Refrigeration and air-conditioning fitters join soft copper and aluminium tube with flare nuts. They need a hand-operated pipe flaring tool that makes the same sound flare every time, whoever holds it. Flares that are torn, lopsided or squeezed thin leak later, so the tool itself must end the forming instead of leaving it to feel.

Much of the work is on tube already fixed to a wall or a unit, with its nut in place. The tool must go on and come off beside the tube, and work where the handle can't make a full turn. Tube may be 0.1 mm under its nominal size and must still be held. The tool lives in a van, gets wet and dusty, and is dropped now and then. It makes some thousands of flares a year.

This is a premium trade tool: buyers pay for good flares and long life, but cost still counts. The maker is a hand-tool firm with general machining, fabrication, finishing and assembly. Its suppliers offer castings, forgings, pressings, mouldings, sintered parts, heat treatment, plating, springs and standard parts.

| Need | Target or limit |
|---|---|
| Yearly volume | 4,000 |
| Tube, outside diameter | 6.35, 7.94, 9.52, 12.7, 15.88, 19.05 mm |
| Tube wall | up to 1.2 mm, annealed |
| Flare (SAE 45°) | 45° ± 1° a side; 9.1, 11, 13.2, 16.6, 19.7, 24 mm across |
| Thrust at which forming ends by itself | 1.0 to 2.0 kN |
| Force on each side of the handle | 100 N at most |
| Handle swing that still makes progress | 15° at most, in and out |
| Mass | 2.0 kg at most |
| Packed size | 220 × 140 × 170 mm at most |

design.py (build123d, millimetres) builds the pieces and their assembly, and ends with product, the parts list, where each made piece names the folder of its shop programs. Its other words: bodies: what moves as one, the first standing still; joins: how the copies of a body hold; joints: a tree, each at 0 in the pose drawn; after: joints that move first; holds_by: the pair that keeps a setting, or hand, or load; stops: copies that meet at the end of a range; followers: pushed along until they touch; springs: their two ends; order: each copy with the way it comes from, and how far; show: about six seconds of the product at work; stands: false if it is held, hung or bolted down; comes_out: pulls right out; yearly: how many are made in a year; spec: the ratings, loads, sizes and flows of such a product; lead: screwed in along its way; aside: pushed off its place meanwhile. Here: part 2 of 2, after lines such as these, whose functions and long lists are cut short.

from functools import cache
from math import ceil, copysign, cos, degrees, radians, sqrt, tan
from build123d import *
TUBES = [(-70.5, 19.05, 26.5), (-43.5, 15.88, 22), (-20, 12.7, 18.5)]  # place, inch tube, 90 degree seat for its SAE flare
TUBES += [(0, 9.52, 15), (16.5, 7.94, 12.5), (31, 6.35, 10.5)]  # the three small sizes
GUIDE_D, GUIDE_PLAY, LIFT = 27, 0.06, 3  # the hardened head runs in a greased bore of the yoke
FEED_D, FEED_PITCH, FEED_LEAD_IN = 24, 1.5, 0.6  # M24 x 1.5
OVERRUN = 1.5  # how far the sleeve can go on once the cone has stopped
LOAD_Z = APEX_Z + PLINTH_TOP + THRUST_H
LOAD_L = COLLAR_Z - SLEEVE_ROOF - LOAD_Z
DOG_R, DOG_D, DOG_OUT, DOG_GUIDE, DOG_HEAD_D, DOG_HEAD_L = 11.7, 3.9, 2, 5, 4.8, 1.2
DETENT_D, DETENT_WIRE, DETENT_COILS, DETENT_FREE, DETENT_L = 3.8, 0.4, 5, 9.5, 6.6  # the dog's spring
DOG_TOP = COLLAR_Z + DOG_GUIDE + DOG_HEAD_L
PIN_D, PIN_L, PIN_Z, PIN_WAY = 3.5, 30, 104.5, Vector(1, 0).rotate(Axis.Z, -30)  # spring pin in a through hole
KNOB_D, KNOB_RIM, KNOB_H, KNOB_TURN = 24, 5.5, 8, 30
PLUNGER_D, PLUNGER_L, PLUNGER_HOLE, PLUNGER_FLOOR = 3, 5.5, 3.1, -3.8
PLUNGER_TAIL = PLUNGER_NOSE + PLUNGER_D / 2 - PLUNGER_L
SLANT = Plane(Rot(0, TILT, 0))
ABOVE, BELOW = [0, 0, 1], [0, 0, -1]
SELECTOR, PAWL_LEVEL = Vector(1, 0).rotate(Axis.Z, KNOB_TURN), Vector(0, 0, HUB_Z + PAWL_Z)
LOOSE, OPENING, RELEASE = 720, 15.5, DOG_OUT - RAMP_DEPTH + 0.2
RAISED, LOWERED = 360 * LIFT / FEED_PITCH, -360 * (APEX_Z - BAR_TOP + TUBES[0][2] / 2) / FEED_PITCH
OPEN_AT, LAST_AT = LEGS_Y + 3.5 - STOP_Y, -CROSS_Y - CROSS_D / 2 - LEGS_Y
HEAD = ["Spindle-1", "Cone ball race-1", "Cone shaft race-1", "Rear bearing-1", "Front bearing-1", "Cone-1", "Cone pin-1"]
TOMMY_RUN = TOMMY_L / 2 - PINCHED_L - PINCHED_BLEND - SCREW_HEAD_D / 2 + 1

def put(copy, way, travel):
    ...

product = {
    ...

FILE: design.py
    "stops": [
        {"joint": "clamp", "at": 0, "between": ["Side screw-1", "Left half-1"]},
        *[{"joint": "tommy", "at": end, "between": ["Tommy bar-1", "Side screw-1"]} for end in (-TOMMY_RUN, TOMMY_RUN)],
        {"joint": "open", "at": 0, "between": ["Left half-1", "Right half-1"]},
        {"joint": "open", "at": OPENING, "between": ["Left half-1", "Yoke-1"]},
        {"joint": "size", "at": OPEN_AT, "between": ["Tail stop-1", "Yoke-1"]},
        {"joint": "size", "at": LAST_AT, "between": ["Cross pin-1", "Yoke-1"]},
        {"joint": "feed", "at": RAISED, "between": ["Spindle-1", "Yoke-1"]},
        {"joint": "feed", "at": LOWERED, "between": ["Cone-1", "Left half-1"]},
        {"joint": "overload", "at": 0, "between": ["Spring nut-1", "Feed sleeve-1"]},
        {"joint": "overload", "at": OVERRUN, "between": ["Spindle-1", "Feed sleeve-1"]},
        *[{"joint": "reverse", "at": end, "between": ["Knob-1", "Pawl pin-1"]} for end in (0, 2 * KNOB_TURN)],
    ],
    "followers": [
        {"joint": "dog", "between": ["Dog-1", "Feed sleeve-1"], "toward": -1},
        {"joint": "pawl", "between": ["Pawl-1", "Handle-1"], "toward": -1},
        {"joint": "plunger", "between": ["Plunger-1", "Pawl-1"], "toward": 1},
    ],

    "springs": [
        {"copy": "Load spring-1", "from": ["spring seat", [0, 0, LOAD_Z]], "to": ["sleeve", [0, 0, LOAD_Z + LOAD_L]]},
        {"copy": "Detent spring-1", "from": ["dog", [DOG_R, 0, DOG_TOP]], "to": ["spindle", [DOG_R, 0, DOG_TOP + DETENT_L]]},
        {"copy": "Plunger spring-1", "from": ["knob", list(SELECTOR * PLUNGER_FLOOR + PAWL_LEVEL)], "to": ["plunger", list(SELECTOR * PLUNGER_TAIL + PAWL_LEVEL)]},
    ],
    "order": [
        {"put": ["Yoke-1"]},
        put("Neck ring-1", ABOVE, 10),
        {"group": "spindle", "steps": [
            {"put": ["Spindle-1"]},
            {"put": HEAD[1:3], "from": list(-SLANT.z_dir), "travel": 30},
            *[put(copy, list(-SLANT.z_dir), 30) for copy in HEAD[3:-1]],
            put("Cone pin-1", [0, 1, 0], 25)]},
        put("@spindle", BELOW, 110),
        {"group": "bar", "steps": [
            {"put": ["Left half-1"]},
            put("Cross pin-1", [-1, 0, 0], 30),
            put("Right half-1", [1, 0, 0], 10),
            put("Hinge spacer-1", ABOVE, 20),
            put("Hinge cup-1", BELOW, 10),
            put("Hinge cup-2", ABOVE, 10),
            put("Hinge screw-1", ABOVE, 25),
            put("Hinge nut-1", BELOW, 12)]},
        {**put("@bar", [0, -1, 0], 130), "aside": {copy: [0, 0, LIFT] for copy in HEAD}},
        {"put": ["Tail stop-1", "Tail stop-2"], "from": BELOW, "travel": 15},
        put("Side screw-1", [-1, 0, 0], 30),
        put("Tommy bar-1", [0, -1, 0], 60),
        {"put": ["Shaft race-1", "Ball race-1"], "from": ABOVE, "travel": 55},
        put("Load spring-1", ABOVE, 50),
        {**put("Feed sleeve-1", ABOVE, 55), "lead": FEED_PITCH, "at": [0, 0, 0]},
        put("Spring nut-1", ABOVE, 20),
        *[put(copy, [0, -1, 0], 15) for copy in ("Drag pad-1", "Drag spring-1", "Drag screw-1")],
        {"group": "collar", "steps": [
            {"put": ["Collar-1"]},
            put("Dog-1", ABOVE, 25),
            put("Detent spring-1", ABOVE, 20),
            put("Dog plug-1", ABOVE, 12)]},
        put("@collar", ABOVE, 20),
        put("Handle-1", ABOVE, 10),
        {"group": "ratchet", "steps": [
            {"put": ["Core-1"]},
            put("Knob-1", ABOVE, 25),
            put("Knob screw-1", BELOW, 25),
            put("Plunger spring-1", list(SELECTOR), 20),
            put("Plunger-1", list(SELECTOR), 15),
            put("Pawl-1", [1, 0, 0], 15),
            put("Pawl pin-1", BELOW, 20)]},
        put("@ratchet", ABOVE, 40),
        put("Spring pin-1", list(PIN_WAY), 35),
    ],
    "show": [
        {"move": {"clamp": LOOSE, "feed": RAISED}, "seconds": 1.2},
        {"move": {"size": -TUBES[0][0]}, "seconds": 0.8},
        {"move": {"clamp": 0}, "seconds": 0.8},
        {"move": {"feed": -1440}, "seconds": 1.8},
        {"move": {"ratchet": 90}, "seconds": 0.4},
        {"move": {"feed": -1530}, "seconds": 0.4},
        {"move": {"reverse": 2 * KNOB_TURN}, "seconds": 0.4},
    ],
    "spec": {
        "grams": 1700,
        "loads": [
            {"on": "Cone-1", "newtons": 1120, "way": ABOVE},
            {"joint": "feed", "newton_metres": 10},
            {"joint": "ratchet", "newton_metres": 10},
            {"joint": "clamp", "newton_metres": 10},
        ],
    },
    "stands": False,  # held in the hand
}
